We are a public medical supply agency. Our depots stack cartons on pallets by hand, and we are tendering for a collaborative palletizing robot station that works beside our staff.

1. Quantity: 200 stations a year.
2. Cartons arrive at one end. A 1,200 x 1,000 mm pallet, 150 mm high, stands on the floor at each side, its long edge along the station. Stacks finish 2,200 mm above the floor.
3. Payload is 25 kg, gripper included. Cartons measure 400 x 300 x 250 mm.
4. Our grippers are 150 mm high and fit ISO 9409-1-80-6-M8. They need 24 V signals and air at 6 bar.
5. Rate: six cartons a minute, each placed within ±2 mm.
6. Width: at most 850 mm between the pallets and 1,700 mm at the carton end. Length on the floor: at most 2,000 mm.
7. Mass: at most 600 kg. Forklift forks of 120 x 50 mm must carry it. The floor takes M12 anchors.
8. Supply: single-phase 230 V, at most 3,500 W.
9. The halls are at 5 to 40 °C, with cardboard dust.
10. There is no fence. Contact must stay within ISO/TS 15066. Our area scanner and the emergency stops must halt all motion, and nothing may sink when power fails.
11. One operator must be able to free a trapped person without driving the machine.
12. The station must report whether each pallet is in place.
13. A depot fitter with a hoist must exchange any drive within a shift. Wearing parts must be obtainable from more than one maker.
14. The builder is a machine maker with its own welding, sheet and machining shop. Its largest mill takes pieces about 1 m long, and the quantity doesn't justify hardened dies.

The designer's answer:

**What the stack asks of the arm**

I set the pallets against a base 740 mm wide, with a crossbeam as their end stop. The farthest carton centre then lies 1,220 mm to the side of the arm's turning axis and 503 mm along it, a radius of 1,320 mm. For the first layer the flange stands at 150 + 250 + 150 = 550 mm. For the last it stands at 2,350 mm.

A gantry would have to span 740 + 2 x 1,000 = 2,740 mm, with posts where the forklifts drive, so I choose a six-axis arm. Its links are 865 and 675 mm, and the wrist adds 171 mm.

A fixed shoulder doesn't serve both layers. At 2,182 mm it suits the top. For the first layer, though, the wrist axis lies at 676 mm, a drop of 1,506 mm, and 1,540 mm of arm then reaches only √(1,540² - 1,506²) = 322 mm outward. At 1,582 mm it suits the bottom but sits 0.6 m below the finished stack, and with a carton held 100 mm above the far corner the wrist axis is √(1,149² + 994²) = 1,519 mm away, so the arm would lie almost straight across the near cartons. I therefore put the arm on a 600 mm lift, which gives both heights. With the lift down, the first layer is reachable to √(1,540² - 906²) + 171 = 1,416 mm.

**A lift between two pallets**

The lift sinks into a cabinet 410 mm wide that also holds the electrics. The moving parts are about 182 kg by estimate, so with payload the screw carries 207 x 9.81 = 2,030 N. A 750 W servo gives 2.39 N m. A 2:1 belt and a 10 mm lead turn that into 2π x 4.78 / 0.010 = 3,000 N before losses, and I rate it at 2,600 N. A trapezoidal screw would hold by itself, but at some 40% efficiency it would lift only 1,200 N. I take the ball screw and give it a 12 N m brake of its own against a load torque of 2,030 x 0.010 / 2π = 3.2 N m. If the belt breaks, the drive sees its load gone and this brake stops the lift.

The arm's tipping moment goes through four carriages, 223 mm apart in height, into a 180 x 100 x 10 steel tower. The shoulder's peak is 1,400 N m. The weight hangs 40 mm from the screw and adds 80. That makes 1,480 / 0.223 / 2 = 3.3 kN on each carriage. The base joint's peak twists the mast and adds 1,400 / 0.116 / 2 = 6.0 kN, 9.3 in all against 38.7 kN. The carriage plate hangs below the mast and bends there: 6.6 kN x 86 mm on 214 x 20 mm gives 40 MPa. With the twist, half its width may see 9.3 kN x 86 mm, or 112 MPa, so the weld there must be checked for fatigue. Stiffness matters more than strength. At rest at full reach, tower and mast together bend enough to lower the tool by about 1.2 mm.

The tower is 935.5 mm long, so our mill can cut the rail seat after welding. Its welded flange ends behind that seat to let the cutter pass. The crossbeam is too long for the mill and is welded from three lengths.

**Joints and links**

At full stretch the payload puts 25 x 9.81 x 1.711 = 420 N m on the shoulder. The arm's own weight brings that to about 895 by estimate. An 8.2 N m frameless motor through a 160:1 strain wave gear gives 8.2 x 160 x 0.7 = 918 N m, rated 900, with a peak of 1,400. That is the tightest number in the design. The base joint turns about a vertical axis and lifts nothing, but its output bearing carries the same moment as tilt, 1,487 N m allowed against a 1,400 peak. So it gets the same unit.

| Joint | Need at full stretch | Rated |
|---|---|---|
| Shoulder | about 895 N m | 900 |
| Elbow | 207 from payload, about 350 in all | 360 |
| Wrist pitch, flange down | 42 from payload, about 50 in all | 70 |

The remaining 20 N m at the wrist lets the load's centre sit some 80 mm off the flange axis.

Each joint's drive is a cartridge: reducer, motor in a turned can, brake and two encoders round a hollow cable tube. It enters its housing from the output side. A fitter swaps a whole cartridge and never opens a gear.

At 200 a year, six shapes of aluminium housing suit sand casting. Milling them from solid would turn most of the metal into chips, and pressure dies are ruled out. Walls are 6 to 9 mm, each housing has one core, and the seats are milled from its open sides. Casting a whole link would need a very long core, so I join cast ends with 6061 tube. The upper tube is 130 x 5. At 1,400 N m its plain length sees 1.4 x 10⁶ / 59,100 = 24 MPa, or some 72 at a pin hole, against 97 in fatigue. Its end pieces are bonded over 60 mm, at 1.4 x 10⁶ / (π x 59.85² x 60) = 2.1 MPa of shear, and cross pins back up the glue.

**Stopping, cables and dust**

All eight brakes close by springs. An emergency stop or the scanner opens both channels of the safety relay. The controller stops the axes under power, and after 0.5 s the relay drops the contactors and the brake supply. To free someone, a key switch and a held button release one brake at a time while the drive power stays off.

One power and one signal cable rise in a drag chain, twist through the hollow joints and cross the shoulder in an outside conduit. Each joint has its own driver board. From elbow to flange the boards lie under finned covers that cool them. The gripper's air hose starts at the rear panel and must run outside the arm, where it can snag. The wrist housings have threads for its clips. Bellows, door seals, wipers and filter mats are there to keep out the dust.

**Building and servicing**

Base, tower, mast and cabinet are welded from laser-cut plate, sheet and stock section. The tower is bolted down first. The mast is lowered on to its rails with the screw in place, the motor and belt follow, and then the cabinet goes over it all. The arm is built on the bench, hoisted on and plugged in at two connectors. The side doors swing toward the pallets, so a pallet must be taken away before its door can open.

**Against the tender**

- **Reach and stack height:** met by geometry. The upper arm's shoulder end turns within √(346² + 112²) = 364 mm, only 6 mm short of a full stack that touches the base, so pallets should stand some 50 mm off it, which the reach allows at 1,366 of 1,416 mm. The controller must bar poses that meet the cabinet or crossbeam, since the joint ranges alone allow them.
- **Payload 25 kg:** not shown. At full stretch with the flange pointing down, 895 of 900 N m at the shoulder and 350 of 360 at the elbow are estimates, so the arm must be weighed and its motors' heat tested. Tilted by more than about 10°, a full load exceeds the wrist's continuous rating, so the controller must bar it.
- **Gripper face, signals and air:** met for face and signals. Air is regulated and switched at the rear panel, but the hose along the arm is left to the depot, so at the gripper it is missed. The station must bring one, clipped to the arm and tested for snags.
- **Six a minute:** to be tested with nobody near. The 112° swing to the farthest carton takes about 1 s at 120°/s, which leaves time in a 10 s cycle. Beside people it is missed: at 0.45 m/s that swing, 2.6 m, takes about 5.8 s each way. Will the agency accept that?
- **±2 mm:** to be tested. The 1.2 mm of bending repeats with the load, but rails and gears add to it.
- **Size:** met. It is 740 mm wide, which puts the pallets 840 mm apart with the 50 mm gaps, 1,470 at the crossbeam, and under 1,800 long with the pendant's lead. The arm reaches beyond that as it works.
- **Mass:** about 500 kg by estimate, to be weighed.
- **Forks:** met, with tunnels 289 x 76 mm. A hand pallet truck with 85 mm forks won't enter.
- **Anchors:** met, with four M12. They are needed: if an uneven floor leaves the crossbeam's wings unsupported, the weight resists tipping with 525 x 9.81 x 0.37 = 1,900 N m, too little above a 1,400 N m peak.
- **3,500 W:** to be tested. The supplies' ratings add up to 3,990 W, so the controller must limit arm and lift together to 3,500 - 240 = 3,260 W, less losses.
- **Temperature and dust:** to be tested. The heat of cabinet and motors in a 40 °C hall must be worked out first.
- **Contact limits:** missed at full speed, else to be tested. ISO/TS 15066 lets a chest take 280 N, so 25 kg may meet it at 280 / √(25 x 40 / 65 x 25,000) = 0.45 m/s at most, and the farthest carton moves at 2.8. The arm's own mass lowers this limit further. A chest clamped against a stack may take only 140 N, and a head no impact at all, so paths and speeds for both must be worked out. A safety controller must hold the arm to these speeds unless an outer field of the scanner is clear. The inner field still halts everything. That controller must also sense contact from motor current and the two encoders.
- **Stops and power failure:** met in the circuit; stopping distances are to be tested. The shoulder's brake holds 12 x 160 = 1,920 N m against 895. The air valve must stay open without current, or a carton may drop.
- **Freeing a person:** missed in a power cut, since the brakes need the mains to open. With the mains on it is to be tested, because one operator must hold the console's button while the arm is pushed. A battery must feed the release, with its button on a lead to the arm. An open shoulder sinks with 895 / 1.711 = 523 N, so a crank at the operator's end must turn the lift's screw against its closed brakes and raise the arm off anyone beneath, with some stroke always kept free above.
- **Pallet detection:** to be tested, with a sensor in each wing of the crossbeam. It looks about 40 mm above the floor, where a pallet has openings between its blocks, so the agency must confirm a block 43 to 58 mm in from the edge.
- **Drive exchange in a shift:** to be tested. The base joint needs the whole arm lifted off, the shoulder's drive taken out, and eight glued plugs in the shoulder broken out to reach its screws.
- **Wearing parts from several makers:** met for rails, bearings and belt. It is missed for the reducers, whose hollow inputs and output holes are made to order. Two makers must build them to one drawing. The ball screw, brakes, bellows and wipers each still need a second maker named.

**Too fast for the people beside it**

The model that follows has none of these changes yet. The speed limit, contact sensing, battery, crank, air valve, gripper hose and second makers hold up its release.

design.py (build123d, millimetres) builds the pieces and their assembly, and ends with product, the parts list, where each made piece names the folder of its shop programs. Its other words: bodies: what moves as one, the first standing still; joins: how the copies of a body hold; joints: a tree, each at 0 in the pose drawn; stops: copies that meet at the end of a range; couples: gears, screws, belts and cables; cables: drawn only; order: each copy with the way it comes from, and how far; show: about six seconds of the product at work; slings: cloth or cord fast to two bodies; bends: pressed aside as the other moves; yearly: how many are made in a year; spec: the ratings, loads, sizes and flows of such a product; drives: what moves each axis; tools: tool points with their payload. Part 1 of 5:

FILE: design.py
"""Collaborative palletizing station: a six-axis 25 kg arm on a 600 mm lift, in a cabinet on a T-shaped base."""
import math
from collections import defaultdict
from contextlib import contextmanager
from functools import cache
from typing import NamedTuple

from build123d import *


class Sizes:
    """The named sizes of one piece or unit."""

    def __init__(self, **sizes):
        self.__dict__.update(sizes)


# ---------------------------------------------------------------- standards
PITCH = {3: 0.5, 4: 0.7, 5: 0.8, 6: 1, 8: 1.25, 9: 0.5, 10: 1.5, 12: 1.75, 16: 1.5, 20: 1.5, 22: 1, 25: 1.5}
CLEAR = {3: 3.4, 4: 4.5, 5: 5.5, 6: 6.6, 8: 9, 10: 11, 12: 13.5}
SINK = {3: 6.2, 4: 8, 5: 9.5, 6: 11, 8: 15, 10: 18, 12: 20}
CAP_HEAD = {3: (5.5, 2.5), 4: (7, 3), 5: (8.5, 4), 6: (10, 5), 8: (13, 6), 10: (16, 8), 12: (18, 10)}  # ISO 4762: head, key
BUTTON_HEAD = {3: (5.7, 1.65, 2), 4: (7.6, 2.2, 2.5), 5: (9.5, 2.75, 3), 6: (10.5, 3.3, 4), 8: (14, 4.4, 5)}  # ISO 7380: head, height, key
WASHERS = {8: (8.4, 16, 1.6), 12: (13, 24, 2.5)}  # ISO 7089: bore, outside, thickness
KEY = Sizes(w=6, long=14, in_shaft=3.5, in_hub=2.8)  # DIN 6885 A 6 x 6 x 14
LEAD_IN, PILOT, PILOT_PLAY, SPIGOT_PLAY, BOND, PRESS = 0.5, 3, 0.04, 0.12, 0.05, 0.04
SEAT_FIT, SLIDE_FIT, SLIP = 0.008, 0.02, 0.03  # a bearing's shaft seat k5 and sliding seat H7; play of a seat for retaining compound
PANEL_HOLE, DOWEL_D, DOWEL_L, CLINCH_D = 22.3, 6, 16, 5.4  # IEC 60947-5-1 panel hole; ISO 2338 dowel; hole of an M4 clinch nut
PANEL_KEY = (3.2, 12.95)  # IEC 60947-5-1 key recess: width, and reach from the centre
PIN_L, PIN_PROUD, MAST_DOWEL = 10, 4, (10, 24)  # ISO 2338 pins
DIAMOND = Sizes(shank_d=6.02, shank=9, d=7.97, head=6, land=1.2, wide=6.4, edge=0.6, hole=8, deep=6.5)  # locating pin, captive between its shoulder and the floor of its head's hole

# ---------------------------------------------------------------- axes
J1_Y, FOOT_Z, STROKE = 1003, 1125, 600
UPPER_ARM, FOREARM, SEAM = 865, 675, 1
UPPER_ARM_RISE, FOREARM_RISE = 36, -44.5  # degrees above level
SHOULDER_SWING, ELBOW_SWING = 135, 165  # to each side of upright and of straight

# ---------------------------------------------------------------- joint cartridges
# z = 0 is the seat of the reducer's flange; the output looks up. The large case has the flange of a hat-type unit 50, whose crossed roller bearing
# The hollow input and the output's holes are ordered to these sizes. lead: one phase wire (10, 4 and 1 mm2).
LARGE = Sizes(name="Large", size=50, ratio=160, gear_nm=1096, tilt_nm=1487, motor_nm=8.2, rpm=3200, brake_nm=12, rated=900, peak=1400, speed=120,
              flange=214, flange_t=16, pcd=198, bolts=12, bolt=8, bolt_l=30, body=178, depth=46,
              out_z=32, out_d=150, out_pcd=112, out_n=8, out_m=12, out_l=35, out_start=22.5, way=80, floor=18, washers=True,
              tube_bore=26, in_d=94, in_pcd=84, small=4, motor=115, stack=50, air_gap=87, rotor=72, can=123, can_flange=155, can_pcd=140, can_m=5,
              bearing=(6808, 40, 52), support=(6806, 30, 42), brake_d=110, brake_t=22, brake_pcd=96, ring_d=54, lead=5.5,
              grams=Sizes(case=9450, output=4300, wave=750, stator=1750, rotor=700, brake=950, reader=70))
MEDIUM = Sizes(name="Medium", size=40, ratio=120, gear_nm=586, tilt_nm=450, motor_nm=4.3, rpm=2400, brake_nm=6, rated=360, peak=700, speed=120,
               flange=160, flange_t=14, pcd=144, bolts=10, bolt=8, bolt_l=30, body=127, depth=40,
               out_z=30, out_d=104, out_pcd=80, out_n=8, out_m=10, out_l=30, out_start=22.5, way=60, floor=15, washers=False,
               tube_bore=26, in_d=84, in_pcd=74, small=4, motor=100, stack=30, air_gap=76, rotor=62, can=107, can_flange=126, can_pcd=117, can_m=4,
               bearing=(6808, 40, 52), support=(6806, 30, 42), brake_d=104, brake_t=22, brake_pcd=92, ring_d=54, lead=4,
               grams=Sizes(case=3000, output=1450, wave=550, stator=880, rotor=330, brake=720, reader=70))
SMALL = Sizes(name="Small", size=25, ratio=80, gear_nm=113, tilt_nm=156, motor_nm=1.25, rpm=3120, brake_nm=2, rated=70, peak=150, speed=234,
              flange=107, flange_t=9, pcd=96, bolts=8, bolt=5, bolt_l=18, body=84, depth=26,
              out_z=22, out_d=76, out_pcd=64, out_n=6, out_m=6, out_l=20, out_start=15, way=48, floor=10, washers=False,
              tube_bore=17, in_d=55, in_pcd=48, small=3, motor=60, stack=25, air_gap=43, rotor=33, can=67, can_flange=83, can_pcd=75, can_m=3,
              bearing=(6806, 30, 42), support=(6804, 20, 32), brake_d=66, brake_t=18, brake_pcd=51, ring_d=38, lead=2.4,
              grams=Sizes(case=850, output=490, wave=160, stator=290, rotor=100, brake=240, reader=30))
BEARING_W, WINDING, CAN_FLANGE, CAN_BACK, SHAFT_FLANGE, RING_W, READER_T = 7, 6, 6, 13, 5, 7, 27
WAVE_SPRING, WAVE_FREE, SPIGOT_H, HUB_TOP = 1.5, 3, 1.5, 6
WIPER = 4  # as fitted; free, the lip stands 0.6 higher
for j in (LARGE, MEDIUM, SMALL):
    j.nose = j.out_z - PILOT - SEAM           # the housing ends a seam short of the next link
    j.coupling = -j.depth - 2                 # face of the wave generator's hub
    j.stack_top = -j.depth - 20
    j.stack_end = j.stack_top - j.stack
    j.wall_z = j.stack_end - WINDING - 3      # inside of the can's back
    j.spring_z = j.wall_z - BEARING_W - WAVE_SPRING
    j.back_z = j.wall_z - CAN_BACK
    j.brake_z = j.back_z - j.brake_t
    j.ring_z = j.brake_z - 1 - RING_W         # motor encoder ring; the output ring and the tube's bearing lie behind it
    j.support_z = j.ring_z - RING_W - 2 - BEARING_W
    j.end_z = j.brake_z - READER_T
    j.tube = j.support[1] + 2                 # drawn tube, turned down at both ends
    j.hollow = j.tube + 2
    j.head_seat = WASHERS[j.out_m][1] if j.washers else CAP_HEAD[j.out_m][0]
    j.dowel_angle = j.out_start + 180 / j.out_n
    j.lead_z = j.stack_top + 3.5
    j.lead_y = [k * (j.lead + 2) for k in (-1, 0, 1)]
    j.notch = 3 * (j.lead + 2) + 2

# ---------------------------------------------------------------- arm housings
# The barrel lies along z with its nose up, the neck points to -x and the finned box to +x. Walls and insides
CAP_T, RIM_W, RIM_L, FLANGE_T, CORNER = 10, 13, 14, 14, 10
UPPER_TUBE = Sizes(d=130, wall=5, flange=186, pcd=162, bolts=12, pilot=132, lap=60, end=MEDIUM)
FORE_TUBE = Sizes(d=100, wall=4, flange=150, pcd=128, bolts=10, pilot=104, lap=45, end=SMALL)
PLUG_L, PLUG_WALL, GLUE_GAP, END_LIP, TUBE_M = 20, 6, 0.3, 6, 6
ACCESS_D, ACCESS_PLAY, ACCESS_PLUG_T = 14, 0.4, 6  # driver holes in the shoulder's crown
ELBOW_BOX = Sizes(out=108, flat=120, end=76, ramp=100, mid=-8, window=(132, 92), cover=(156, 104), slots=9, slot_l=128, slot_pitch=10, joint=MEDIUM)
WRIST_BOX = Sizes(out=86, flat=108, end=58, ramp=84, mid=-11, window=(102, 74), cover=(124, 86), slots=8, slot_l=100, slot_pitch=9, joint=SMALL)
COVER_T, COVER_RIM, COVER_PLAY, SLOT_W, SLOT_DEEP, WINDOW_R = 13, 6, 0.3, 5, 4, 7
WRIST_CLIP = (-8, 48)  # from the box's corner, and along the barrel
SHOULDER = Sizes(d=224, wall=8, rear=126, nose=126, neck_d=220, neck=132, blend=0, drive=LARGE, on=LARGE, tube=None, box=None, screws=6)
ARM_DRUM = Sizes(d=224, wall=8, rear=102, nose=107, neck_d=186, neck=121, blend=5, drive=None, on=LARGE, tube=UPPER_TUBE, box=None, screws=6)
ELBOW = Sizes(d=174, wall=7, rear=102, nose=110, neck_d=150, neck=100, blend=6, drive=MEDIUM, on=MEDIUM, tube=None, box=ELBOW_BOX, screws=5)
FORE_DRUM = Sizes(d=174, wall=7, rear=84, nose=103, neck_d=150, neck=98, blend=5, drive=None, on=MEDIUM, tube=FORE_TUBE, box=None, screws=6)
WRIST = Sizes(d=124, wall=6, rear=80, nose=106, neck_d=116, neck=64, blend=0, drive=SMALL, on=SMALL, tube=None, box=WRIST_BOX, screws=5)
UPPER_TUBE.length = UPPER_ARM - ARM_DRUM.neck - FLANGE_T - END_LIP - ELBOW.neck
FORE_TUBE.length = FOREARM - FORE_DRUM.neck - FLANGE_T - END_LIP - WRIST.neck
PEDESTAL = Sizes(foot=256, foot_t=22, foot_r=20, bolts=216, dowels=(100, -86), low=250, top=224, high=324, wall=9, mouth=190,
                 box_w=190, box_out=186, box_z=(12, 226), pad=(76, 122), pad_z=172, pad_out=123, pad_t=11, hatch=(44, 90), plug_z=252, plugs=(-20, 38, 140, 218))
PLATE_T, HATCH_T, DRAFT = 8, 2, 1.5
CONNECTORS = {"Power": Sizes(x=50, z=82, base=(52, 92), hood=(42, 72)), "Signal": Sizes(x=-36, z=78, base=(50, 82), hood=(40, 56))}
CONNECTOR_BASE, HOOD_L, HOOD_AXIS = 26, 52, 52
SADDLE = Sizes(at=115, long=62, wide=52, top=73, screws=(46, 22))  # along the upper arm's tube
CONDUIT_D, FITTING_D, FITTING_M, FITTING_L, ELBOW_OUT = 28.5, 38, 25, 52, 28
TOOL = Sizes(d=124, rim=13, t=19, pcd=80, bolt=8, thread=12, register=100, pilot=50, pilot_deep=6.5, dowel=8, dowel_deep=9)  # ISO 9409-1-80-6-M8
TOOL_SOCKET = Sizes(m=9, long=7, angle=112.5, z=4, way=6, room=(30, 7.5))  # in the flange's rim
# Joint drivers: the large one serves base, shoulder and elbow, the other the wrist. way: a hole for the conduit's cables.
BOARD_T, PAD_T, PAD_FREE, PLUG_H = 1.6, 0.5, 0.6, 7
LARGE.board = MEDIUM.board = Sizes(name="Large driver board", pad="Large thermal pad", long=130, wide=88, holes=(122, 80), way=[(0, 23)], phase_pitch=26,
                                   plugs={"power in": (-56, -23), "power through": (-56, 0), "power fused": (-60, 23), "motor": (20, -39.5),
                                          "bus in": (21, 38), "bus out": (36, 38), "encoder": (60, 25), "brake": (50, 38)})
SMALL.board = Sizes(name="Driver board", pad="Thermal pad", long=98, wide=70, holes=(90, 62), way=[], phase_pitch=16,
                    plugs={"power in": (-44.5, -19), "power fused": (-44.5, -4), "motor": (16, -30),
                           "bus in": (5, 29), "bus out": (20, 29), "encoder": (44, 16), "brake": (34, 29)})
BOARD_WAY_D, BASE_BOARD_Z = 24, 164

# ---------------------------------------------------------------- base
DECK_W, DECK_L, DECK_Z, DECK_T, FASCIA_T, TUNNEL_H = 740, 1500, 110, 10, 6, 76
RUNNER_W, RUNNER_WALL, RUNNER_R = 50, 4, 6
BEAM_L, BEAM_WALL, BEAM_R, BEAM_END_T = 1470, 5, 8, 6
SENSOR_WINDOW = Sizes(x=486, w=80, h=62, screws_x=426, screws_z=(-2, -26))
BEAM_GLANDS, BEAM_GLAND_Y = (-24, 0, 24), -12
DUCT_Y, DUCT_D, TRUNK_HOLE, EARTH_AT = 1420, 25, 32, (-290, 110)  # cable duct and holes
ANCHOR_Y, ANCHOR_D = (90, 340, 600, 1380), 14  # for the site's four M12 floor anchors, which are driven from inside the cabinet

# ---------------------------------------------------------------- lift below the bellows
MAST = Sizes(y=963, w=160, wall=6, r=10, low=297, cap_t=15, bolts=((-50, -50), (50, -50), (-50, 50), (50, 50), (0, -50), (0, 50)), dowels=((-52, 0), (52, 0)))
NUT_PLATE = Sizes(w=140, t=15, bolts=116, window=80)  # it stays clear of the fillet between mast ring and carriage plate
TOP = Sizes(w=332, long=496, t=20, y=1080, r=14)
CARRIAGE = Sizes(w=214, t=20, high=470, pins=25)
RAIL = Sizes(x=58, w=28, h=26, waist=20.5, low=135, long=950, pitch=80, holes=12, over=42, pins=(210, 450, 770, 1010))
BLOCK = Sizes(w=90, long=97, steel=70, flange=11, holes=(72, 52), z=(196, 419))
TOWER = Sizes(w=180, deep=100, wall=10, r=14, top=1085, skim=1, flange_t=20, gusset=(120, 160, 10))
FOOT = Sizes(w=300, y=(670, 1350), t=19.5, stock=20, bolts_x=125, bolts_y=(1125, 1225, 1325), front_y=690, front_x=60, middle_y=1070, m=10)
BRIDGE = Sizes(w=240, y=(690, 1020), t=12, bar=(25, 40), long=170, bolts_y=(865, 1005), bar_y=820, recess=2)
MOTOR_PLATE = Sizes(long=100, bolts=64, take_up=5)
SCREW = Sizes(d=25, lead=10, top=960, journal=20, end=18, nut=40, nut_l=85, flange=62, flange_t=12, pcd=51, lock=(38, 16))
THRUST = Sizes(d=68, high=28, pcd=53, inner=34.5, way=42)  # bolt-on axial angular contact bearing 20 x 68 x 28
SCREW_BRAKE = Sizes(d=110, t=22, bore=48, pcd=96, m=5, spacer=(10, 35), nm=12)  # it holds the screw itself, against 3.3 N m of load
SERVO = Sizes(w=80, long=168, pilot=70, pcd=90, shaft=19, shaft_l=35, shoulder=4, flange_t=8)  # 80 flange; the shaft's end and shoulder count from its face
BELT = Sizes(pitch=5, teeth=(24, 48), wide=15, rim=2.5, centres=224.2, back=1.6, hub=32)
END_WASHER = Sizes(d=28, t=3, m=6, short=3.5)  # the shaft ends short of its pulley's face
BUFFER, STOP_T = Sizes(d=30, high=15, m=8, stud=10, low_x=(-90, -30, 30, 90), top_x=98), 10
SWITCH = Sizes(w=18, t=14, long=74, holes=(50, 66), spacer=(8, 15))  # the spacers keep it three times its range from the passing carriages
DOG = Sizes(w=50, t=25, long=26, lip=4, gap=3, x=90, out=10, z=sum(BLOCK.z) / 2)  # x: its screw; out: from there to its middle
SWITCH_Z = (DOG.z - 10, DOG.z + 40, DOG.z + STROKE + 10)  # lower limit, home, upper limit; the limits trip about 3 before the buffers
CHAIN = Sizes(d=32, x=(50, -150), y=1249, bend_z=430, fixed_z=760, drop=110, collar=44, t=4)
BELLOWS = Sizes(folds=16, pleat=24, sheet=1.5, opening=(244, 426), screws_x=(-110, 0, 110), screws_y=(-200, -100, 0, 100, 200))
FOOT.top = DECK_Z + FOOT.t
TOWER.low = FOOT.top + TOWER.flange_t
CARRIAGE.low = FOOT.top + BUFFER.high
TOP.low = FOOT_Z - TOP.t
MAST.top = TOP.low - MAST.cap_t
CARRIAGE.face = MAST.y + MAST.w / 2 + CARRIAGE.t - TOWER.skim
RAIL.y = CARRIAGE.face + RAIL.over
TOWER.y = RAIL.y - TOWER.skim + TOWER.deep / 2
BRIDGE.low = FOOT.top + BRIDGE.bar[1]
BRIDGE.top = BRIDGE.low + BRIDGE.t
SERVO.y = MAST.y - BELT.centres
THRUST.low = BRIDGE.top - BRIDGE.recess
SCREW_BRAKE.low = BRIDGE.top + SCREW_BRAKE.spacer[1]
SCREW.shoulder = SCREW_BRAKE.low + SCREW_BRAKE.t - 2
BELT.top = THRUST.low - SCREW.lock[1] - 0.5  # the screw's pulley lies against a shoulder at this height; the motor's has a hub up to its shaft's shoulder
BELT.z = BELT.top - BELT.rim - BELT.wide
BELT.low = BELT.z - BELT.rim

# ---------------------------------------------------------------- cabinet
CAB_W, CAB_L, ROOF_Z, BROW_Z, SLOPE_L, SHEET, BEND_R = 410, 1506, 1050, 905, 335, 2, 2
SLOPE = math.degrees(math.atan2(ROOF_Z - BROW_Z, SLOPE_L))
PROUD, SKIN, RIM_H, DOOR_R, LAND, RIM_GAP = 21, 1.5, 15, 20, 30, 0.4
SEAL_T, SEAL_FREE = PROUD - SKIN - RIM_H, 6.1  # squeezed and free
DOOR_W, DOOR_H, DOOR_Z, DOOR_Y, SLOPE_DOOR_Y = 458, 864, 548, (756, 1255), 259
SLOPE_DOOR_DROP, FRONT_W, FRONT_H, FRONT_Z, REAR_W = 96, 340, 780, 506, 352
CONSOLE = Sizes(w=340, long=326, at=177, buttons_x=(-67.5, -22.5, 22.5, 67.5), buttons_y=-128, plate=(284, 240), plate_y=28, plate_screws=(268, 224))
LATCH_IN, SIDE_LATCHES, SLOPE_LATCHES, FRONT_LATCHES = 62, (-325, 325), (-310, 230), (-196, 210)
PULL, SLOPE_PULL_Y, FRONT_PULL_Y = (28, 88), -38, 16
HINGE = Sizes(inset=6, high=14, at=(-300, 300), long=25, pin=5, pin_l=18, knuckle=8.6, swing=98)
DOOR_LUG = Sizes(inset=110, gap=3, m=8)  # a screw's head under the opening's upper edge: a shut door can't be lifted off its pins
CHECK_CORD = Sizes(d=2, down=46, out=90)  # wire rope, taut at the hinge's swing, before the rim meets anything
LOOM = Sizes(bore=30, wall=3, wide=14, foot=40, out=34, x=55, y=32, z=385, sag=80)  # the operator door's cables hang in a loop between two clamps
VENT, VENT_PROUD, VENT_CUT, SIDE_VENT_AT, FRONT_VENT_AT = 135, 11, 118, (98, 313), (17, -263)
SIDE_SCREWS = [(x, y) for x in (-207, 207) for y in (-397, 311)]
REAR_SCREWS = [(x, y) for x in (-156, 156) for y in (-392, 392)]
REAR_GLANDS, REGULATOR_SCREWS = [(x, -351) for x in (-84, -28, 28, 84)], [(0, -177), (0, -248)]
CONTROLS = {"Power lamp": (-47, 293), "Start button": (-1, 293), "Stop button": (45, 293), "Emergency stop": (101, 293),
            "Isolator": (81, 154), "Pendant socket": (86, 20), "Key switch": (99, -60)}
KEYED_CONTROLS = ("Emergency stop", "Isolator", "Key switch")  # they are turned by hand
HOOK_AT, HOOK = (-40, 225), Sizes(w=22, t=3, back=70, out=48, lip=42, screws=(14, 34))
BEACON_AT, BEACON_SCREWS = [(-124, 435), (124, 435)], 38
PENDANT = Sizes(w=164, long=262, t=36, at=(8, 24), stand=18, grip=80, stop=(42, 96))
CRADLE = Sizes(w=130, narrow=78, leg=112, cheeks=(-71, -21), cheek_h=17, play=2, relief=4)  # the upper leg stands beyond the pendant's stop button
POST, POST_WALL, POST_Y, SILL_Y = 30, 3, (506, 1005), (90, 580, 926, 1416)
BACKPLATE = Sizes(w=400, h=770, t=4, z=550, screws=(-340, 340))
# Units on the backplate: width, height, depth, places
DEVICES = {"Arm supply": (178, 278, 64, [(-75, 215)]), "Lift drive": (55, 170, 140, [(65, 250)]), "Brake resistor": (40, 200, 24, [(130, 250)]),
           "Controller": (240, 150, 70, [(-40, -35)]), "Logic supply": (60, 125, 110, [(125, -35)]), "Breaker": (36, 85, 70, [(-135, -205)]),
           "Mains filter": (60, 95, 45, [(-72, -205)]), "Contactor": (45, 80, 90, [(0, -205), (55, -205)]),
           "Safety relay": (45, 100, 110, [(120, -205)]), "Fuse block": (130, 56, 60, [(100, 95)]), "Terminal strip": (260, 40, 40, [(0, -335)]),
           "Precharge unit": (36, 85, 70, [(165, -205)])}
EAR, EAR_T, EARTH_STUD, LEGEND_UP = 12, 2, 14, 25

# ---------------------------------------------------------------- features
UP, DOWN = (Align.CENTER, Align.CENTER, Align.MIN), (Align.CENTER, Align.CENTER, Align.MAX)
X, Y, Z = Vector(1, 0, 0), Vector(0, 1, 0), Vector(0, 0, 1)


class Holes(NamedTuple):
    """Like holes: their mouths, the way out of the metal, and how they are finished."""
    at: list
    out: Vector
    d: float
    depth: float
    kind: str = "drill"
    blind: bool = False
    sink: tuple = (0, 0)


def polar(r, degrees):
    return r * math.cos(math.radians(degrees)), r * math.sin(math.radians(degrees))


def circle_of(pcd, count, start=0):
    return [polar(pcd / 2, start + k * 360 / count) for k in range(count)]


def corners_of(w, h, x=0, y=0):
    return [(x + a * w / 2, y + b * h / 2) for a, b in ((1, -1), (1, 1), (-1, 1), (-1, -1))]


def level(z):
    return Plane.XY.offset(z)


def plain(face, points, d, depth, kind="drill", blind=False, sink=(0, 0), back=False):
    """Holes that go into a face; back: they are entered from behind its plane."""
    return Holes([face.from_local_coords(p) for p in points], -face.z_dir if back else face.z_dir, d, depth, kind, blind, sink)


def tapped(face, points, m, depth, blind=True, back=False):
    return plain(face, points, m, depth, "tap", blind, back=back)


def clear(face, points, m, depth, sunk=0, back=False):
    return plain(face, points, CLEAR[m], depth, sink=(SINK[m], sunk) if sunk else (0, 0), back=back)


def core_of(holes):
    """Diameter and depth of the tap drill."""
    pitch = PITCH[holes.d]
    return round(holes.d - pitch + 0.001, 1), holes.depth + (2 * pitch if holes.blind else 0)


def drill(*sets):
    """Sinks the holes into the part that is being built."""
    for holes in sets:
        steps = [(holes.d, holes.depth)]
        if holes.kind == "tap" and holes.blind:
            steps.append(core_of(holes))
        if holes.sink[0]:
            steps.append(holes.sink)
        for d, depth in steps:
            with Locations(*(Plane(p, z_dir=holes.out) for p in holes.at)):
                Cylinder(d / 2, depth, align=DOWN, mode=Mode.SUBTRACT)


def threads(*sets):
    return [{"male": False, "d": h.d, "pitch": PITCH[h.d], "from": list(p), "to": list(p - h.out * h.depth)} for h in sets if h.kind == "tap" for p in h.at]


def thread(male, d, z0, z1):
    return [{"male": male, "d": d, "pitch": PITCH[d], "from": [0, 0, z0], "to": [0, 0, z1]}]


def hull(circles, inset=0):
    """The face that a band round the circles (x, y, r; anticlockwise) encloses."""
    circles = [(Vector(x, y), r - inset) for x, y, r in circles]
    normals = []
    for (a, ra), (b, rb) in zip(circles, circles[1:] + circles[:1]):
        normals.append(math.degrees(math.atan2((b - a).Y, (b - a).X) - math.acos((ra - rb) / (b - a).length)))
    edges = []
    for k, (centre, r) in enumerate(circles):
        start, turn = normals[k - 1], (normals[k] - normals[k - 1]) % 360
        edges.append(Edge.make_three_point_arc(*(centre + Vector(*polar(r, start + f * turn)) for f in (0, 0.5, 1))))
        after, r_after = circles[(k + 1) % len(circles)]
        edges.append(Edge.make_line(edges[-1] @ 1, after + Vector(*polar(r_after, normals[k]))))
    return Face(Wire(edges))


def rounded(w, h, r, x=0, y=0):
    """The corner circles of a rounded rectangle."""
    return [(*p, r) for p in corners_of(w - 2 * r, h - 2 * r, x, y)]


def polygon(points, plane=Plane.XY):
    return Face(Wire.make_polygon([plane.from_local_coords(p) for p in points]))


def slab(face, z0, z1, mode=Mode.ADD, on=Plane.XY):
    """Extrudes an outline between two heights of a plane."""
    extrude(face.moved(on.offset(z0).location), z1 - z0, dir=on.z_dir, mode=mode)


def block(x, y, z, mode=Mode.ADD):
    """A box between two values each of x, y and z."""
    with Locations((sum(x) / 2, sum(y) / 2, sum(z) / 2)):
        Box(abs(x[1] - x[0]), abs(y[1] - y[0]), abs(z[1] - z[0]), mode=mode)


def disc(d, z0, z1, mode=Mode.ADD, at=(0, 0), on=Plane.XY):
    with Locations(on.location * Pos(*at, (z0 + z1) / 2)):
        Cylinder(d / 2, abs(z1 - z0), mode=mode)


def stepped(rows, inside=False, edge=LEAD_IN):
    """The line (r, z) of a turned outside or bore. Rows: a start height, then (diameter, end height) upward; free edges are chamfered."""
    z, rows, line = rows[0], rows[1:], []
    sign = -1 if inside else 1
    for k, (d, top) in enumerate(rows):
        below, above = (min(edge, sign * (d - rows[n][0]) / 4) if 0 <= n < len(rows) else edge for n in (k - 1, k + 1))
        line += [(d / 2 - sign * below, z), (d / 2, z + below)] if below > 0 and d else [(d / 2, z)]
        line += [(d / 2, top - above), (d / 2 - sign * above, top)] if above > 0 and d else [(d / 2, top)]
        z = top
    return line


def spin(outside, bore=None, mode=Mode.ADD, on=Plane.XY):
    """Revolves the section between an outside line and a bore line about a plane's z."""
    bore = bore or [(0, outside[0][1]), (0, outside[-1][1])]
    points = list(dict.fromkeys(outside + bore[::-1]))
    revolve(polygon(points, Plane.XZ).moved(on.location), Axis(on.origin, on.z_dir), mode=mode)


def lathe(outside, bore=None, mode=Mode.ADD, edge=LEAD_IN):
    spin(stepped(outside, edge=edge), bore and stepped(bore, True, edge), mode)


def plate(outline, t, cuts=(), holes=()):
    """A flat piece on z = 0, with windows and holes."""
    with BuildPart() as piece:
        slab(outline, 0, t)
        for cut in cuts:
            slab(cut, 0, t, Mode.SUBTRACT)
        drill(*holes)
    return piece.part


def box_tube(w, h, wall, r, length):
    """A hollow section along z, added to the part that is being built."""
    slab(hull(rounded(w, h, r)), 0, length)
    slab(hull(rounded(w, h, r), wall), 0, length, Mode.SUBTRACT)


def strip_section(line, t):
    """The section of a strip whose outside follows the line and which bends to its left."""
    points = [Vector(*p) for p in line]
    lefts = [Z.cross((b - a).normalized()) for a, b in zip(points, points[1:])]
    inner = [p + (a + b) * (t / (1 + a.dot(b))) for p, a, b in zip(points, lefts[:1] + lefts, lefts + lefts[-1:])]
    face = Face(Wire.make_polygon(points + inner[::-1]))
    for bends, r in ((points[1:-1], BEND_R + t), (inner[1:-1], BEND_R)):
        face = face.fillet_2d(r, [v for v in face.vertices() if any((Vector(v) - p).length < 1e-6 for p in bends)])
    return face


@cache
def cap_screw(m, length):
    head, key = CAP_HEAD[m]
    with BuildPart() as screw:
        spin([(0.4 * m, -length), (m / 2, 0.1 * m - length), (m / 2, 0), (head / 2, 0), (head / 2, 0.9 * m), (head / 2 - 0.1 * m, m)])
        slab(polygon(circle_of(key / math.cos(math.pi / 6), 6)), 0.45 * m, m, Mode.SUBTRACT)
    return screw.part


@cache
def button_screw(m, length):
    head, high, key = BUTTON_HEAD[m]
    with BuildPart() as screw:
        spin([(0.4 * m, -length), (m / 2, 0.1 * m - length), (m / 2, 0), (head / 2, 0), (0.45 * head, 0.5 * high), (0.26 * head, high)])
        slab(polygon(circle_of(key / math.cos(math.pi / 6), 6)), 0.35 * high, high, Mode.SUBTRACT)
    return screw.part


@cache
def dowel(d, length):
    with BuildPart() as pin:
        lathe([0, (d, length)], edge=0.1 * d)
    return pin.part


def make_diamond_pin():
    """It stands on its shoulder, at z = 0. The head bears on two lands, at +y and -y, and is relieved along x, which points to the other pin or the pilot's axis."""
    p = DIAMOND
    relief = [(p.land / 2, -p.hole / 2), (p.wide / 2, 0), (p.land / 2, p.hole / 2), (p.hole, p.hole / 2), (p.hole, -p.hole / 2)]
    with BuildPart() as pin:
        spin([(p.shank_d / 2 - p.edge, -p.shank), (p.shank_d / 2, p.edge - p.shank), (p.shank_d / 2, 0), (p.d / 2, 0), (p.d / 2, p.head - p.edge), (p.d / 2 - p.edge, p.head)])
        for side in (-1, 1):
            slab(polygon([(side * x, side * y) for x, y in relief]), 0, p.head, Mode.SUBTRACT)
    return pin.part


@cache
def washer(m):
    bore, d, t = WASHERS[m]
    return plate(Face(Wire.make_circle(d / 2)), t, [Face(Wire.make_circle(bore / 2))])


# ---------------------------------------------------------------- joint cartridge
def flange_holes(j):
    return clear(level(j.flange_t), circle_of(j.pcd, j.bolts, 180 / j.bolts), j.bolt, j.flange_t)


def out_bolts(j):
    return circle_of(j.out_pcd, j.out_n, j.out_start)


def out_dowel(j):
    return [polar(j.out_pcd / 2, j.dowel_angle)]


def output_holes(j, z, deep, pin=(DOWEL_D, DOWEL_L - 5)):
    """Threads and pin hole of a face that carries a link."""
    return tapped(level(z), out_bolts(j), j.out_m, deep), plain(level(z), out_dowel(j), *pin, "ream", True)


def case_threads(j):
    return tapped(level(-j.depth), circle_of(j.can_pcd, 4, 45), j.can_m, 2.5 * j.can_m, back=True)


def hub_threads(j):
    return tapped(level(j.coupling), circle_of(j.in_pcd, 4), j.small, 8, back=True)


def reader_threads(j):
    return tapped(level(j.brake_z), circle_of(j.ring_d + 16, 2, 90), 3, 7, back=True)


@cache
def reducer_case(j):
    with BuildPart() as case:
        lathe([-j.depth - PILOT, (j.motor - PILOT_PLAY, -j.depth), (j.body - SPIGOT_PLAY, 0), (j.flange, j.flange_t), (j.body, j.nose)],
              [-j.depth - PILOT, (j.in_d + 1, j.coupling + 12.5), (j.hollow + 9, 2), (j.out_d + 0.8, j.nose)])
        drill(flange_holes(j), case_threads(j))
    return case.part


@cache
def reducer_output(j):
    """The output flange, which is the inner ring of the crossed roller bearing."""
    with BuildPart() as output:
        lathe([2.4, (j.out_d - PILOT_PLAY, j.out_z)], [2.4, (j.hollow + 8.8, HUB_TOP + 0.4), (j.support[1], j.out_z - 2), (j.tube_bore, j.out_z)])
        drill(*output_holes(j, j.out_z, j.out_l - j.floor + 2, (DIAMOND.hole, DIAMOND.deep)))
    return output.part


@cache
def wave_generator(j):
    with BuildPart() as hub:
        lathe([j.coupling, (j.in_d, j.coupling + 12), (j.hollow + 8, HUB_TOP)], [j.coupling, (j.hollow + 6, j.coupling + PILOT + 1), (j.hollow, HUB_TOP)])
        drill(hub_threads(j))
    return hub.part


def ground_seats(j):
    """Diameter, start and end of the seats of the brake's hub and of the bearing."""
    return [(j.bearing[1] - 1 + PRESS, j.ring_z + RING_W, j.back_z - 1), (j.bearing[1] + SEAT_FIT, j.back_z - 1, j.wall_z)]


def rotor_shaft_lines(j, stock=0):
    bearing = j.bearing[1]
    outside = [j.ring_z, (bearing - 2, j.ring_z + RING_W), *((d + 2 * stock, end) for d, _, end in ground_seats(j)), (bearing + 2, j.stack_end - 2),
               (j.rotor - BOND, j.stack_top + 2), (j.rotor + 3, j.coupling - SHAFT_FLANGE), (j.in_d, j.coupling), (j.hollow + 6 - PILOT_PLAY, j.coupling + PILOT)]
    return stepped(outside, edge=0.4), stepped([j.ring_z, (j.hollow, j.coupling + PILOT)], True, 0.3)


def rotor_shaft_holes(j):
    return [clear(level(j.coupling), circle_of(j.in_pcd, 4), j.small, SHAFT_FLANGE)]


def rotor_shaft(j):
    with BuildPart() as shaft:
        spin(*rotor_shaft_lines(j))
        drill(*rotor_shaft_holes(j))
    return shaft.part


def motor_can_lines(j):
    """The rotor's bearing slides in its seat until a wave spring has set its preload, and retaining compound then keeps it from creeping. The recess in the back centres the brake."""
    seat = j.bearing[2]
    outside = [j.back_z, (j.can, -j.depth - CAN_FLANGE), (j.can_flange, -j.depth)]
    bore = [j.back_z, (seat + 2, j.back_z + SPIGOT_H + 0.5), (seat - 4, j.spring_z), (seat + SLIDE_FIT, j.wall_z), (j.motor - 4, j.stack_end), (j.motor, -j.depth)]
    return stepped(outside), stepped(bore, True)


def motor_can_holes(j):
    return [clear(level(-j.depth), circle_of(j.can_pcd, 4, 45), j.can_m, CAN_FLANGE), tapped(level(j.back_z), circle_of(j.brake_pcd, 3, 60), j.small, 7.2, back=True)]


def motor_can(j):
    with BuildPart() as can:
        spin(*motor_can_lines(j))
        block((0, j.can_flange), (-j.notch / 2, j.notch / 2), (j.stack_top, -j.depth), Mode.SUBTRACT)  # the stator's leads trail it, and drop into this open notch
        drill(*motor_can_holes(j))
    return can.part


def cable_tube_lines(j):
    """One end is bonded in the output; the other carries the output encoder's ring against a shoulder, and runs in a bearing beside it."""
    low, high, seat = j.end_z - 1, j.out_z - 2, j.support[1]
    return stepped([low, (seat + SEAT_FIT, j.ring_z - 1), (j.tube, HUB_TOP - 1), (seat - SLIP, high)], edge=0.4), stepped([low, (j.tube_bore, high)], True, 0.6)


def cable_tube(j):
    with BuildPart() as tube:
        spin(*cable_tube_lines(j))
    return tube.part


@cache
def stator(j):
    with BuildPart() as ring:
        lathe([j.stack_end - WINDING, (j.motor - 6, j.stack_end), (j.motor - BOND, j.stack_top), (j.motor - 6, j.stack_top + WINDING)],
              [j.stack_end - WINDING, (j.air_gap + 3, j.stack_end), (j.air_gap, j.stack_top), (j.air_gap + 3, j.stack_top + WINDING)])
        with Locations((0, 0, j.stack_end - WINDING), (0, 0, j.stack_top + WINDING)), PolarLocations((j.motor + j.air_gap) / 4, 12, 15):
            Box((j.motor - j.air_gap) / 2 + 2, 1.2, WINDING, mode=Mode.SUBTRACT)  # between the coils
    return ring.part


@cache
def rotor(j):
    with BuildPart() as ring:
        lathe([j.stack_end - 2, (j.air_gap - 1.2, j.stack_top + 2)], [j.stack_end - 2, (j.rotor, j.stack_top + 2)])
        with Locations((0, 0, j.stack_end + j.stack / 2)), PolarLocations(j.air_gap / 2, 14):
            Box(5, 0.8, j.stack + 4, mode=Mode.SUBTRACT)  # between the magnets
    return ring.part


@cache
def bearing_ring(bearing, outer):
    _, bore, d = bearing
    outside, inside = (d, bore + 4) if outer else (bore + 3.8, bore)
    with BuildPart() as ring:
        lathe([0, (outside, BEARING_W)], [0, (inside, BEARING_W)], edge=0.3)
    return ring.part


@cache
def wave_spring(j):
    """Its bore passes the brake's hub."""
    d = j.bearing[2]
    return plate(Face(Wire.make_circle(d / 2 - 0.2)), WAVE_SPRING, [Face(Wire.make_circle(d / 2 - 2))])


def brake_holes(j):
    return clear(level(j.brake_z), circle_of(j.brake_pcd, 3, 60), j.small, j.brake_t, j.brake_t - 14, back=True)


@cache
def brake_body(j):
    """Its spigot centres it on the can, and its rim centres the encoder's reader."""
    with BuildPart() as body:
        lathe([j.brake_z, (j.brake_d, j.back_z - 8), (j.brake_d - 2, j.back_z - 3), (j.brake_d, j.back_z), (j.bearing[2] + 2 - PILOT_PLAY, j.back_z + SPIGOT_H)],
              [j.brake_z, (j.bearing[1] + 8, j.back_z + SPIGOT_H)])
        spin([(j.ring_d / 2 + 13.5, j.brake_z - SPIGOT_H), (j.ring_d / 2 + 13.5, j.brake_z)], [(j.ring_d / 2 + 12, j.brake_z - SPIGOT_H), (j.ring_d / 2 + 12, j.brake_z)])
        drill(brake_holes(j), reader_threads(j))
    return body.part


@cache
def brake_hub(j):
    with BuildPart() as hub:
        lathe([j.brake_z + 4, (j.bearing[1] + 7, j.back_z - 1)], [j.brake_z + 4, (j.bearing[1] - 1, j.back_z - 1)])
    return hub.part


@cache
def encoder_ring(j, output):
    low, high = (j.support_z + BEARING_W, j.ring_z - 1) if output else (j.ring_z, j.ring_z + RING_W)
    bore = j.support[1] + SLIP if output else j.bearing[1] - 2 + SLIP
    hub = [(bore + 3, low + 1)] if output else []  # it lies on the bearing's inner ring
    with BuildPart() as ring:
        lathe([low, *hub, (j.ring_d, high)], [low, (bore, high)], edge=0.3)
    return ring.part


def reader_holes(j):
    return clear(level(j.brake_z - 3), circle_of(j.ring_d + 16, 2, 90), 3, 3, back=True)


@cache
def encoder_reader(j):
    with BuildPart() as reader:
        lathe([j.end_z, (j.ring_d + 8, j.brake_z - 3), (j.ring_d + 24 - PILOT_PLAY, j.brake_z)],
              [j.end_z, (j.support[2] - 4, j.support_z), (j.support[2] + SLIDE_FIT, j.support_z + BEARING_W), (j.ring_d + 1.2, j.brake_z)])
        drill(reader_holes(j))
    return reader.part


@cache
def wiper(j):
    """Its rim grips the recess, and its lip presses on the next link."""
    seam, r = j.nose + SEAM, j.flange / 2
    with BuildPart() as ring:
        spin([(r + 1, seam - WIPER), (r + 1, j.nose), (r, seam)], [(r - 3, seam - WIPER), (r - 1.5, seam)])
    return ring.part


def make_large_rotor_shaft(): return rotor_shaft(LARGE)
def make_medium_rotor_shaft(): return rotor_shaft(MEDIUM)
def make_small_rotor_shaft(): return rotor_shaft(SMALL)
def make_large_motor_can(): return motor_can(LARGE)
def make_medium_motor_can(): return motor_can(MEDIUM)
def make_small_motor_can(): return motor_can(SMALL)
def make_large_cable_tube(): return cable_tube(LARGE)
def make_medium_cable_tube(): return cable_tube(MEDIUM)
def make_small_cable_tube(): return cable_tube(SMALL)


def board_screws(b):
    return corners_of(*b.holes)


def board_blank(b, t, hole):
    return plate(hull(rounded(b.long, b.wide, 5)), t, holes=[plain(level(t), board_screws(b), hole, t), *(plain(level(t), [p], BOARD_WAY_D, t) for p in b.way)])


def make_driver_board(): return board_blank(SMALL.board, BOARD_T, 3.2)
def make_large_driver_board(): return board_blank(LARGE.board, BOARD_T, 3.2)
def make_thermal_pad(): return board_blank(SMALL.board, PAD_FREE, CLEAR[3])
def make_large_thermal_pad(): return board_blank(LARGE.board, PAD_FREE, CLEAR[3])


# ---------------------------------------------------------------- cast housings
def neck_face(h):
    """The neck's end, looking out."""
    return Plane((-h.neck, 0, 0), Z, -X)


def mate(h):
    """Where a housing lies on the output that carries it, looking into the housing."""
    return Plane((0, 0, h.nose - PILOT), X, -Z) if h.tube else Plane((PILOT - h.neck, 0, 0), Z, X)


def fin_face(h):
    return Plane((h.box.out, 0, h.box.mid), Z, X)


def seat_of(h):
    return h.nose - h.drive.nose


def rear_outline(h, inset=0, shift=0):
    """The barrel's section: round, or drawn out to the finned face."""
    if not h.box:
        return Face(Wire.make_circle(h.d / 2 - inset))
    x, y = h.box.out + shift - inset - CORNER, h.box.flat / 2 - inset - CORNER + 2
    return hull([(0, 0, h.d / 2 - inset), (x, -y, CORNER), (x, y, CORNER)])


def cap_screws(h):
    r = h.d / 2 - RIM_W / 2
    if not h.box:
        return circle_of(2 * r, h.screws, 30)
    return [polar(r, a) for a in (100, 180, 260)] + [(h.box.out - 9, side * (h.box.flat / 2 - 9)) for side in (-1, 1)]


def cover_screws(b):
    return corners_of(b.cover[0] - 12, b.cover[1] - 14)


def seat_threads(j, z):
    return tapped(level(z), circle_of(j.pcd, j.bolts, 180 / j.bolts), j.bolt, j.bolt_l - j.flange_t + 2)  # the screw ends clear of the tap's lead


def link_holes(j, face):
    """Bolt and dowel holes of a floor that lies on an output."""
    return [clear(face, out_bolts(j), j.out_m, j.floor, back=True), plain(face, out_dowel(j), DOWEL_D, j.floor, "ream", back=True)]


def root_dowel(t):
    return [polar(t.pcd / 2, 15 + 180 / t.bolts)]


def access_holes():
    """A straight driver reaches the screws of the base's output through the shoulder's crown.."""
    return plain(mate(SHOULDER).offset(SHOULDER.neck - PILOT + SHOULDER.d / 2), out_bolts(LARGE), ACCESS_D, 32)


ACCESS_Y = sorted({round(abs(y), 6) for _, y in out_bolts(LARGE)})


def access_plug(y):
    """Flush with the crown, which falls toward +y; z = 0 is the height of the barrel's axis."""
    barrel = Plane((0, -y, 0), Y, X)
    with BuildPart() as plug:
        disc(ACCESS_D - ACCESS_PLAY, SHOULDER.d / 4, SHOULDER.d)
        disc(SHOULDER.d, -ACCESS_D, ACCESS_D, Mode.INTERSECT, on=barrel)
        disc(SHOULDER.d - 2 * ACCESS_PLUG_T, -ACCESS_D, ACCESS_D, Mode.SUBTRACT, on=barrel)
    return plug.part


def make_inner_plug(): return access_plug(ACCESS_Y[0])
def make_outer_plug(): return access_plug(ACCESS_Y[1])


def clip_thread():
    """In the flank of a wrist's box, for a clip on the gripper's hose; a screw blanks it."""
    flank = min(rear_outline(WRIST).edges().filter_by(GeomType.LINE), key=lambda edge: edge.center().Y)
    start, end = sorted((flank @ 0, flank @ 1), key=lambda p: p.X)
    along = (end - start).normalized()
    return tapped(Plane(end, along, along.cross(Z)), [WRIST_CLIP], 3, 7)


def housing_holes(h):
    holes = [*link_holes(h.on, mate(h)), tapped(level(-h.rear), cap_screws(h), 4, 8, back=True)]
    if h.drive:
        holes.append(seat_threads(h.drive, seat_of(h)))
    if h.tube:
        holes += [tapped(neck_face(h), circle_of(h.tube.pcd, h.tube.bolts, 15), TUBE_M, 14.5), plain(neck_face(h), root_dowel(h.tube), DOWEL_D, DOWEL_L - 5, "ream", True)]
    if h.box:
        holes.append(tapped(fin_face(h).offset(-COVER_RIM), cover_screws(h.box), 3, 6))
    if h is SHOULDER:
        holes.append(access_holes())
    if h is WRIST:
        holes.append(clip_thread())
    return holes


def ramp(h, inset=0):
    """What is left of the box behind its drafted ramp."""
    b, far = h.box, 2 * h.d
    side = polygon([(-far, -far), (far, -far), (far, b.end - inset), (b.out, b.end - inset), (h.d / 2 - 14, b.ramp - inset), (-far, b.ramp - inset)], Plane.XZ)
    with BuildPart() as wedge:
        for way in (-1, 1):
            lean = Vector(0, way * h.d, -h.d * math.tan(math.radians(DRAFT)))
            extrude(side, lean.length, dir=lean.normalized())
    return wedge.part


def housing_skin(h):
    kept = h.box and ramp(h)
    with BuildPart() as skin:
        if h.box:
            slab(rear_outline(h), -h.rear, h.nose)
            add(kept, mode=Mode.INTERSECT)
        disc(h.d, -h.rear, h.nose)
        disc(h.neck_d, -h.neck, 0, on=neck_face(h))
        if h.blend:
            fillet([e for e in skin.edges() if e.geom_type == GeomType.BSPLINE and e.center().X < -20], h.blend)
    return skin.part


def floor_line(j, r, stock):
    """The inside of a floor on an output, from its cable way outward: a pad for the screw heads, and a dished web."""
    pad = j.out_pcd / 2 + j.head_seat / 2 + 1
    return [(pad - stock / 4, j.floor + stock), (pad + 1.5, j.floor - 3), (r, j.floor - 4.5)]


def housing_room(h, stock=0, prints=0):
    """The inside of a housing; with stock and prints it is the sand core."""
    r, j, rim = h.d / 2 - h.wall, h.on, RIM_L - h.rear
    far, past = h.d, stock + prints
    kept = h.box and ramp(h, h.wall + 2)
    neck_r = h.neck_d / 2 - h.wall
    with BuildPart() as room:
        if h.box:
            slab(rear_outline(h, h.wall, h.wall - COVER_RIM - 9), rim, h.nose)
            add(kept, mode=Mode.INTERSECT)
        disc(2 * r, rim, h.nose)
        if h.tube:
            spin([(neck_r, -h.neck), (neck_r, -26), (h.tube.pilot / 2 - stock, -19 + 7 * stock / (neck_r - h.tube.pilot / 2)), (h.tube.pilot / 2 - stock, past)], on=neck_face(h))
        else:
            disc(2 * neck_r, -h.neck, -PILOT, on=neck_face(h))
        floor = floor_line(j, far if h.tube else neck_r + 1, stock)
        spin([(floor[-1][0], -PILOT - 1)] + floor[::-1], [(0, -PILOT - 1), (0, j.floor + stock)], Mode.SUBTRACT, mate(h))
        disc(j.way - 2 * stock, -PILOT - past, j.floor + stock + 1, on=mate(h))
        if h.drive:
            d, seat = h.drive, seat_of(h)
            ring = seat - seat_threads(d, 0).depth - 2 * PITCH[d.bolt] - 4
            spin([(far, ring - (far - d.body / 2) / 5), (far, h.nose + 1)], [(0, ring + d.body / 10), (0, h.nose + 1)], Mode.SUBTRACT)
            spin([(d.body / 2 - stock, ring - 3), (d.body / 2 - stock, seat + stock), (d.flange / 2 + 1 - stock, seat + 1.5 * stock), (d.flange / 2 + 1 - stock, h.nose + past)])
        slab(rear_outline(h, RIM_W + (0 if h.box else stock)), -h.rear - past, rim + 1)
        if h.box:
            slab(hull(rounded(*h.box.window, WINDOW_R), stock), -COVER_RIM - 16, past, on=fin_face(h))
    return room.part

def housing(h):
    skin, room = housing_skin(h), housing_room(h)
    with BuildPart() as casting:
        add(skin)
        add(room, mode=Mode.SUBTRACT)
        spin([(h.on.out_d / 2 + LEAD_IN, -PILOT), (h.on.out_d / 2, LEAD_IN - PILOT), (h.on.out_d / 2, 0)], mode=Mode.SUBTRACT, on=mate(h))
        if h.drive:
            spin([(h.drive.body / 2, seat_of(h) - LEAD_IN), (h.drive.body / 2 + LEAD_IN, seat_of(h))], mode=Mode.SUBTRACT)
        if h.box:
            slab(hull(rounded(*h.box.cover, WINDOW_R)), -COVER_RIM, 0, Mode.SUBTRACT, fin_face(h))
        drill(*housing_holes(h))
    return casting.part


def make_shoulder_housing(): return housing(SHOULDER)
def make_upper_arm_drum(): return housing(ARM_DRUM)
def make_elbow_housing(): return housing(ELBOW)
def make_forearm_drum(): return housing(FORE_DRUM)
def make_wrist_housing(): return housing(WRIST)


PEDESTAL.seat = PEDESTAL.high - LARGE.nose
PEDESTAL.box_h = PEDESTAL.box_z[1] - PEDESTAL.box_z[0]
BOX_FACE = Plane((0, PEDESTAL.box_out, sum(PEDESTAL.box_z) / 2), -X, Y)
PAD_FACE = Plane((-PEDESTAL.pad_out, 0, PEDESTAL.pad_z), -Y, -X)
PLUG_FACES = [Plane((*polar(PEDESTAL.top / 2 + 2.6, a), PEDESTAL.plug_z), z_dir=(*polar(1, a), 0)) for a in PEDESTAL.plugs]
BOX_SCREWS = [(x * (PEDESTAL.box_w / 2 - 8), y * (PEDESTAL.box_h / 2 - 9)) for x in (-1, 0, 1) for y in (-1, 0, 1) if x or y]
HATCH_SCREWS = corners_of(PEDESTAL.pad[0] - 18, PEDESTAL.pad[1] - 18)
FOOT_BOLTS, FOOT_DOWELS = corners_of(PEDESTAL.bolts, PEDESTAL.bolts), [(side * PEDESTAL.dowels[0], PEDESTAL.dowels[1]) for side in (-1, 1)]


def pedestal_holes():
    p = PEDESTAL
    return [seat_threads(LARGE, p.seat), clear(level(p.foot_t), FOOT_BOLTS, 12, p.foot_t, 4), plain(level(0), FOOT_DOWELS[:1], DOWEL_D, 8, "ream", True, back=True),
            plain(level(0), FOOT_DOWELS[1:], DIAMOND.hole, DIAMOND.deep, "ream", True, back=True),
            tapped(BOX_FACE, BOX_SCREWS, 4, 9.5), tapped(PAD_FACE, HATCH_SCREWS, 3, 7), *(tapped(face, [(0, 0)], 8, 14, False) for face in PLUG_FACES)]


def drafted(points, half):
    """A prism along x on a section (y, z), drawn in toward both ends."""
    for way in (-1, 1):
        extrude(polygon(points, Plane.YZ), half, dir=X * way, taper=DRAFT)


def pedestal_skin(stock=0):
    """With stock on its machined faces it is the pattern."""
    p = PEDESTAL
    lean = math.tan(math.radians(DRAFT))
    with BuildPart() as skin:
        drafted(corners_of(p.foot, p.foot_t + 10, 0, p.foot_t / 2 - 1.5), p.foot / 2)
        slab(hull(rounded(p.foot, p.foot + 2, p.foot_r)), -stock, p.foot_t + 9, Mode.INTERSECT)
        spin([(p.low / 2 - 3, 8), (p.low / 2 - 3, p.foot_t), (p.top / 2, p.high), (p.top / 2, p.high + stock)][:3 + bool(stock)])
        drafted(corners_of(p.box_out + 10, p.box_h + p.box_w * lean, p.box_out / 2 + 5, sum(p.box_z) / 2), p.box_w / 2)
        block((-p.foot, p.foot), (p.box_out + stock, 2 * p.box_out), (0, p.high), Mode.SUBTRACT)
        extrude(hull(rounded(*p.pad, 8)).moved(PAD_FACE.location), 22, dir=X, taper=-2 * DRAFT)
    return skin.part


def pedestal_room(stock=0, prints=0):
    p, j, past = PEDESTAL, LARGE, stock + prints
    ring = p.seat - 24
    with BuildPart() as room:
        spin([(p.mouth / 2, -past), (p.mouth / 2, 14), (p.low / 2 - 3 - p.wall, 26), (p.top / 2 - p.wall + 1, ring - 10), (j.body / 2 - stock, ring + 0.7 * stock), (j.body / 2 - stock, p.seat + stock),
              (j.flange / 2 + 1 - stock, p.seat + 1.5 * stock), (j.flange / 2 + 1 - stock, p.high + past)])
        drafted(corners_of(p.box_out + past + 6, p.box_h - 28, (p.box_out + past + 6) / 2, sum(p.box_z) / 2), p.box_w / 2 - 15)
        slab(hull(rounded(*p.hatch, WINDOW_R)), -24, prints / 2, on=PAD_FACE)
        behind = hull(rounded(*(size - 2 * p.wall for size in p.pad), WINDOW_R))  # the pad is cored out to an even wall
        extrude(behind.moved(PAD_FACE.offset(-p.pad_t).location), 22, dir=X, taper=-2 * DRAFT)
    return room.part


def make_pedestal():
    skin, room, p = pedestal_skin(), pedestal_room(), PEDESTAL
    with BuildPart() as casting:
        add(skin)
        add(room, mode=Mode.SUBTRACT)
        spin([(LARGE.body / 2, p.seat - LEAD_IN), (LARGE.body / 2 + LEAD_IN, p.seat)], mode=Mode.SUBTRACT)
        with Locations(*pedestal_holes()[1].at):
            Cylinder(SINK[12] / 2, 6, align=UP, mode=Mode.SUBTRACT)  # spot faces through the foot's draft
        drill(*pedestal_holes())
    return casting.part


# ---------------------------------------------------------------- covers
def round_cap_lines(h, dished=True):
    """z = 0 lies on the housing; the spigot points down."""
    r = h.d / 2
    outside = stepped([-PILOT, (h.d - 2 * RIM_W - 0.3, 0), (h.d, CAP_T)])[:-2] + [(r, CAP_T - 2), (r - 2, CAP_T)]
    floor = CAP_T - 4 if dished else 0
    return outside, [(r - RIM_W - 4, -PILOT), (r - RIM_W - 4, floor), (0, floor), (0, CAP_T)]


def cap_holes(h):
    """Seen from outside the housing's rear, its y is turned round."""
    return clear(level(CAP_T), [(x, -y) for x, y in cap_screws(h)], 4, CAP_T, 4.5)


SHOULDER_BOARD = Plane((LARGE.board.way[0][1], 0, 0), -Y, -Z)


def shoulder_cap_holes():
    return [cap_holes(SHOULDER), tapped(level(CAP_T), [(0, 0)], FITTING_M, CAP_T, False), tapped(SHOULDER_BOARD, board_screws(LARGE.board), 3, 6.5)]


def turned(lines, holes):
    with BuildPart() as cap:
        spin(*lines)
        drill(*holes)
    return cap.part


def make_shoulder_cap(): return turned(round_cap_lines(SHOULDER, False), shoulder_cap_holes())
def make_upper_arm_cap(): return turned(round_cap_lines(ARM_DRUM), [cap_holes(ARM_DRUM)])
def make_forearm_cap(): return turned(round_cap_lines(FORE_DRUM), [cap_holes(FORE_DRUM)])


BOX_CAP_EDGE, BOX_CAP_POCKET = 2, 6


def box_cap(h):
    with BuildPart() as cap:
        slab(rear_outline(h), 0, CAP_T)
        chamfer(cap.edges().group_by(Axis.Z)[-1], BOX_CAP_EDGE)
        slab(rear_outline(h, RIM_W + 1), 0, BOX_CAP_POCKET, Mode.SUBTRACT)
        drill(cap_holes(h))
    return cap.part


def make_elbow_cap(): return box_cap(ELBOW)
def make_wrist_cap(): return box_cap(WRIST)


COVER_BOARD = Plane((0, 0, -COVER_T), X, -Z)


def fin_slots(b):
    return [(k - (b.slots - 1) / 2) * b.slot_pitch for k in range(b.slots)]


def fin_cover_holes(b):
    return [clear(level(0), cover_screws(b), 3, COVER_RIM, 3.2), tapped(COVER_BOARD, board_screws(b.joint.board), 3, 6)]


def fin_cover(b):
    """The driver's heat sink; z = 0 is its finned face."""
    with BuildPart() as cover:
        slab(hull(rounded(*b.cover, WINDOW_R), COVER_PLAY), -COVER_RIM, 0)
        slab(hull(rounded(*b.window, WINDOW_R), COVER_PLAY), -COVER_T, -COVER_RIM)
        with BuildSketch():
            with Locations(*((0, y) for y in fin_slots(b))):
                SlotOverall(b.slot_l, SLOT_W)
        extrude(amount=-SLOT_DEEP, mode=Mode.SUBTRACT)
        drill(*fin_cover_holes(b))
    return cover.part


def make_elbow_cover(): return fin_cover(ELBOW_BOX)
def make_wrist_cover(): return fin_cover(WRIST_BOX)


def connector_at(c):
    """On the connector plate, seen from outside."""
    return -c.x, c.z - BOX_FACE.origin.Z


def connector_screws(c):
    return corners_of(c.base[0] - 20, c.base[1] - 10)


PLATE_BOARD = Plane((0, BASE_BOARD_Z - BOX_FACE.origin.Z, 0), X, -Z)


def connector_plate_parts():
    cuts = [hull(rounded(c.hood[0] - 10, c.hood[1] - 12, 5, *connector_at(c))) for c in CONNECTORS.values()]
    holes = [clear(level(PLATE_T), BOX_SCREWS, 4, PLATE_T, 4), tapped(PLATE_BOARD, board_screws(LARGE.board), 3, 5),
             *(tapped(level(PLATE_T).shift_origin((*connector_at(c), PLATE_T)), connector_screws(c), 4, PLATE_T, False) for c in CONNECTORS.values())]
    return hull(rounded(PEDESTAL.box_w, PEDESTAL.box_h, 3)), PLATE_T, cuts, holes


def make_connector_plate(): return plate(*connector_plate_parts())


def service_cover_parts():
    return hull(rounded(*PEDESTAL.pad, 8), 1), HATCH_T, [], [clear(level(HATCH_T), HATCH_SCREWS, 3, HATCH_T)]


def make_service_cover(): return plate(*service_cover_parts())


@cache
def connector_base(kind):
    c = CONNECTORS[kind]
    with BuildPart() as base:
        slab(hull(rounded(*c.base, 4)), 0, 4)
        slab(hull(rounded(*c.hood, 4)), 4, CONNECTOR_BASE)
        slab(hull(rounded(c.hood[0] - 12, c.hood[1] - 14, 4)), CONNECTOR_BASE - 10, CONNECTOR_BASE, Mode.SUBTRACT)
        for side in (-1, 1):  # locking levers
            block((side * c.hood[0] / 2, side * (c.hood[0] / 2 + 4)), (-c.hood[1] / 2 + 6, c.hood[1] / 2 - 6), (10, CONNECTOR_BASE + 8))
            block((side * c.hood[0] / 2, side * (c.hood[0] / 2 + 4)), (-c.hood[1] / 2 + 14, c.hood[1] / 2 - 14), (16, CONNECTOR_BASE + 2), Mode.SUBTRACT)
        drill(clear(level(4), connector_screws(c), 4, 4))
    return base.part


@cache
def connector_hood(kind):
    c = CONNECTORS[kind]
    down = Plane((0, -c.hood[1] / 2, HOOD_AXIS), X, -Y)
    with BuildPart() as hood:
        slab(hull(rounded(*c.hood, 4)), CONNECTOR_BASE, CONNECTOR_BASE + HOOD_L)
        chamfer(hood.edges().group_by(Axis.Z)[-1], 2)
        slab(hull(rounded(c.hood[0] - 12, c.hood[1] - 14, 4)), CONNECTOR_BASE - 9, CONNECTOR_BASE)
        block((-c.hood[0] / 2 - 0.7, c.hood[0] / 2 + 0.7), (-6, 6), (CONNECTOR_BASE, CONNECTOR_BASE + 2))  # pegs under the levers
        disc(20, -12, 0, Mode.SUBTRACT, on=down)
    return hood.part


@cache
def gland(m, nut, long, cable):
    """Cable gland: the thread points down from z = 0."""
    with BuildPart() as body:
        spin([(m / 2, -9), (m / 2, 0), (0.4 * nut, 0), (0.4 * nut, 6), (nut / 2, 6), (nut / 2, 0.75 * long), (0.34 * nut, long)], [(cable / 2, -9), (cable / 2, long)])
        slab(polygon(circle_of(1.15 * nut, 6)) - Face(Wire.make_circle(0.38 * nut)), 0, 4)
    return body.part


# ---------------------------------------------------------------- link tubes
# Flange and end ring are bonded into the tube with structural epoxy, on long plugs (2 MPa of shear at the shoulder's peak), in a fixture that holds their faces
# parallel. Two cross pins at each end clock them to each other and back up the bond
def plug_of(t):
    """Outside and bore of the plugs."""
    return t.d - 2 * t.wall - GLUE_GAP, t.d - 2 * t.wall - 2 * PLUG_WALL


def cross_pins(t, d, z, wall):
    """Two reamed holes that face each other, in a wall of that outside diameter."""
    return [plain(Plane((0, side * d / 2, z), X, Y * side), [(0, 0)], DOWEL_D, wall + 0.5, "ream") for side in (-1, 1)]


def tube_pins(t):
    return [holes for z in (t.lap - 14, t.length - t.lap + 14) for holes in cross_pins(t, t.d, z, t.wall)]


def root_flange_lines(t):
    """z = 0 lies on the drum's neck."""
    plug, bore = plug_of(t)
    return stepped([-5, (t.pilot - SPIGOT_PLAY, 0), (t.flange, FLANGE_T), (plug, FLANGE_T + t.lap)], edge=0.8), stepped([-5, (bore, FLANGE_T + t.lap)], True)
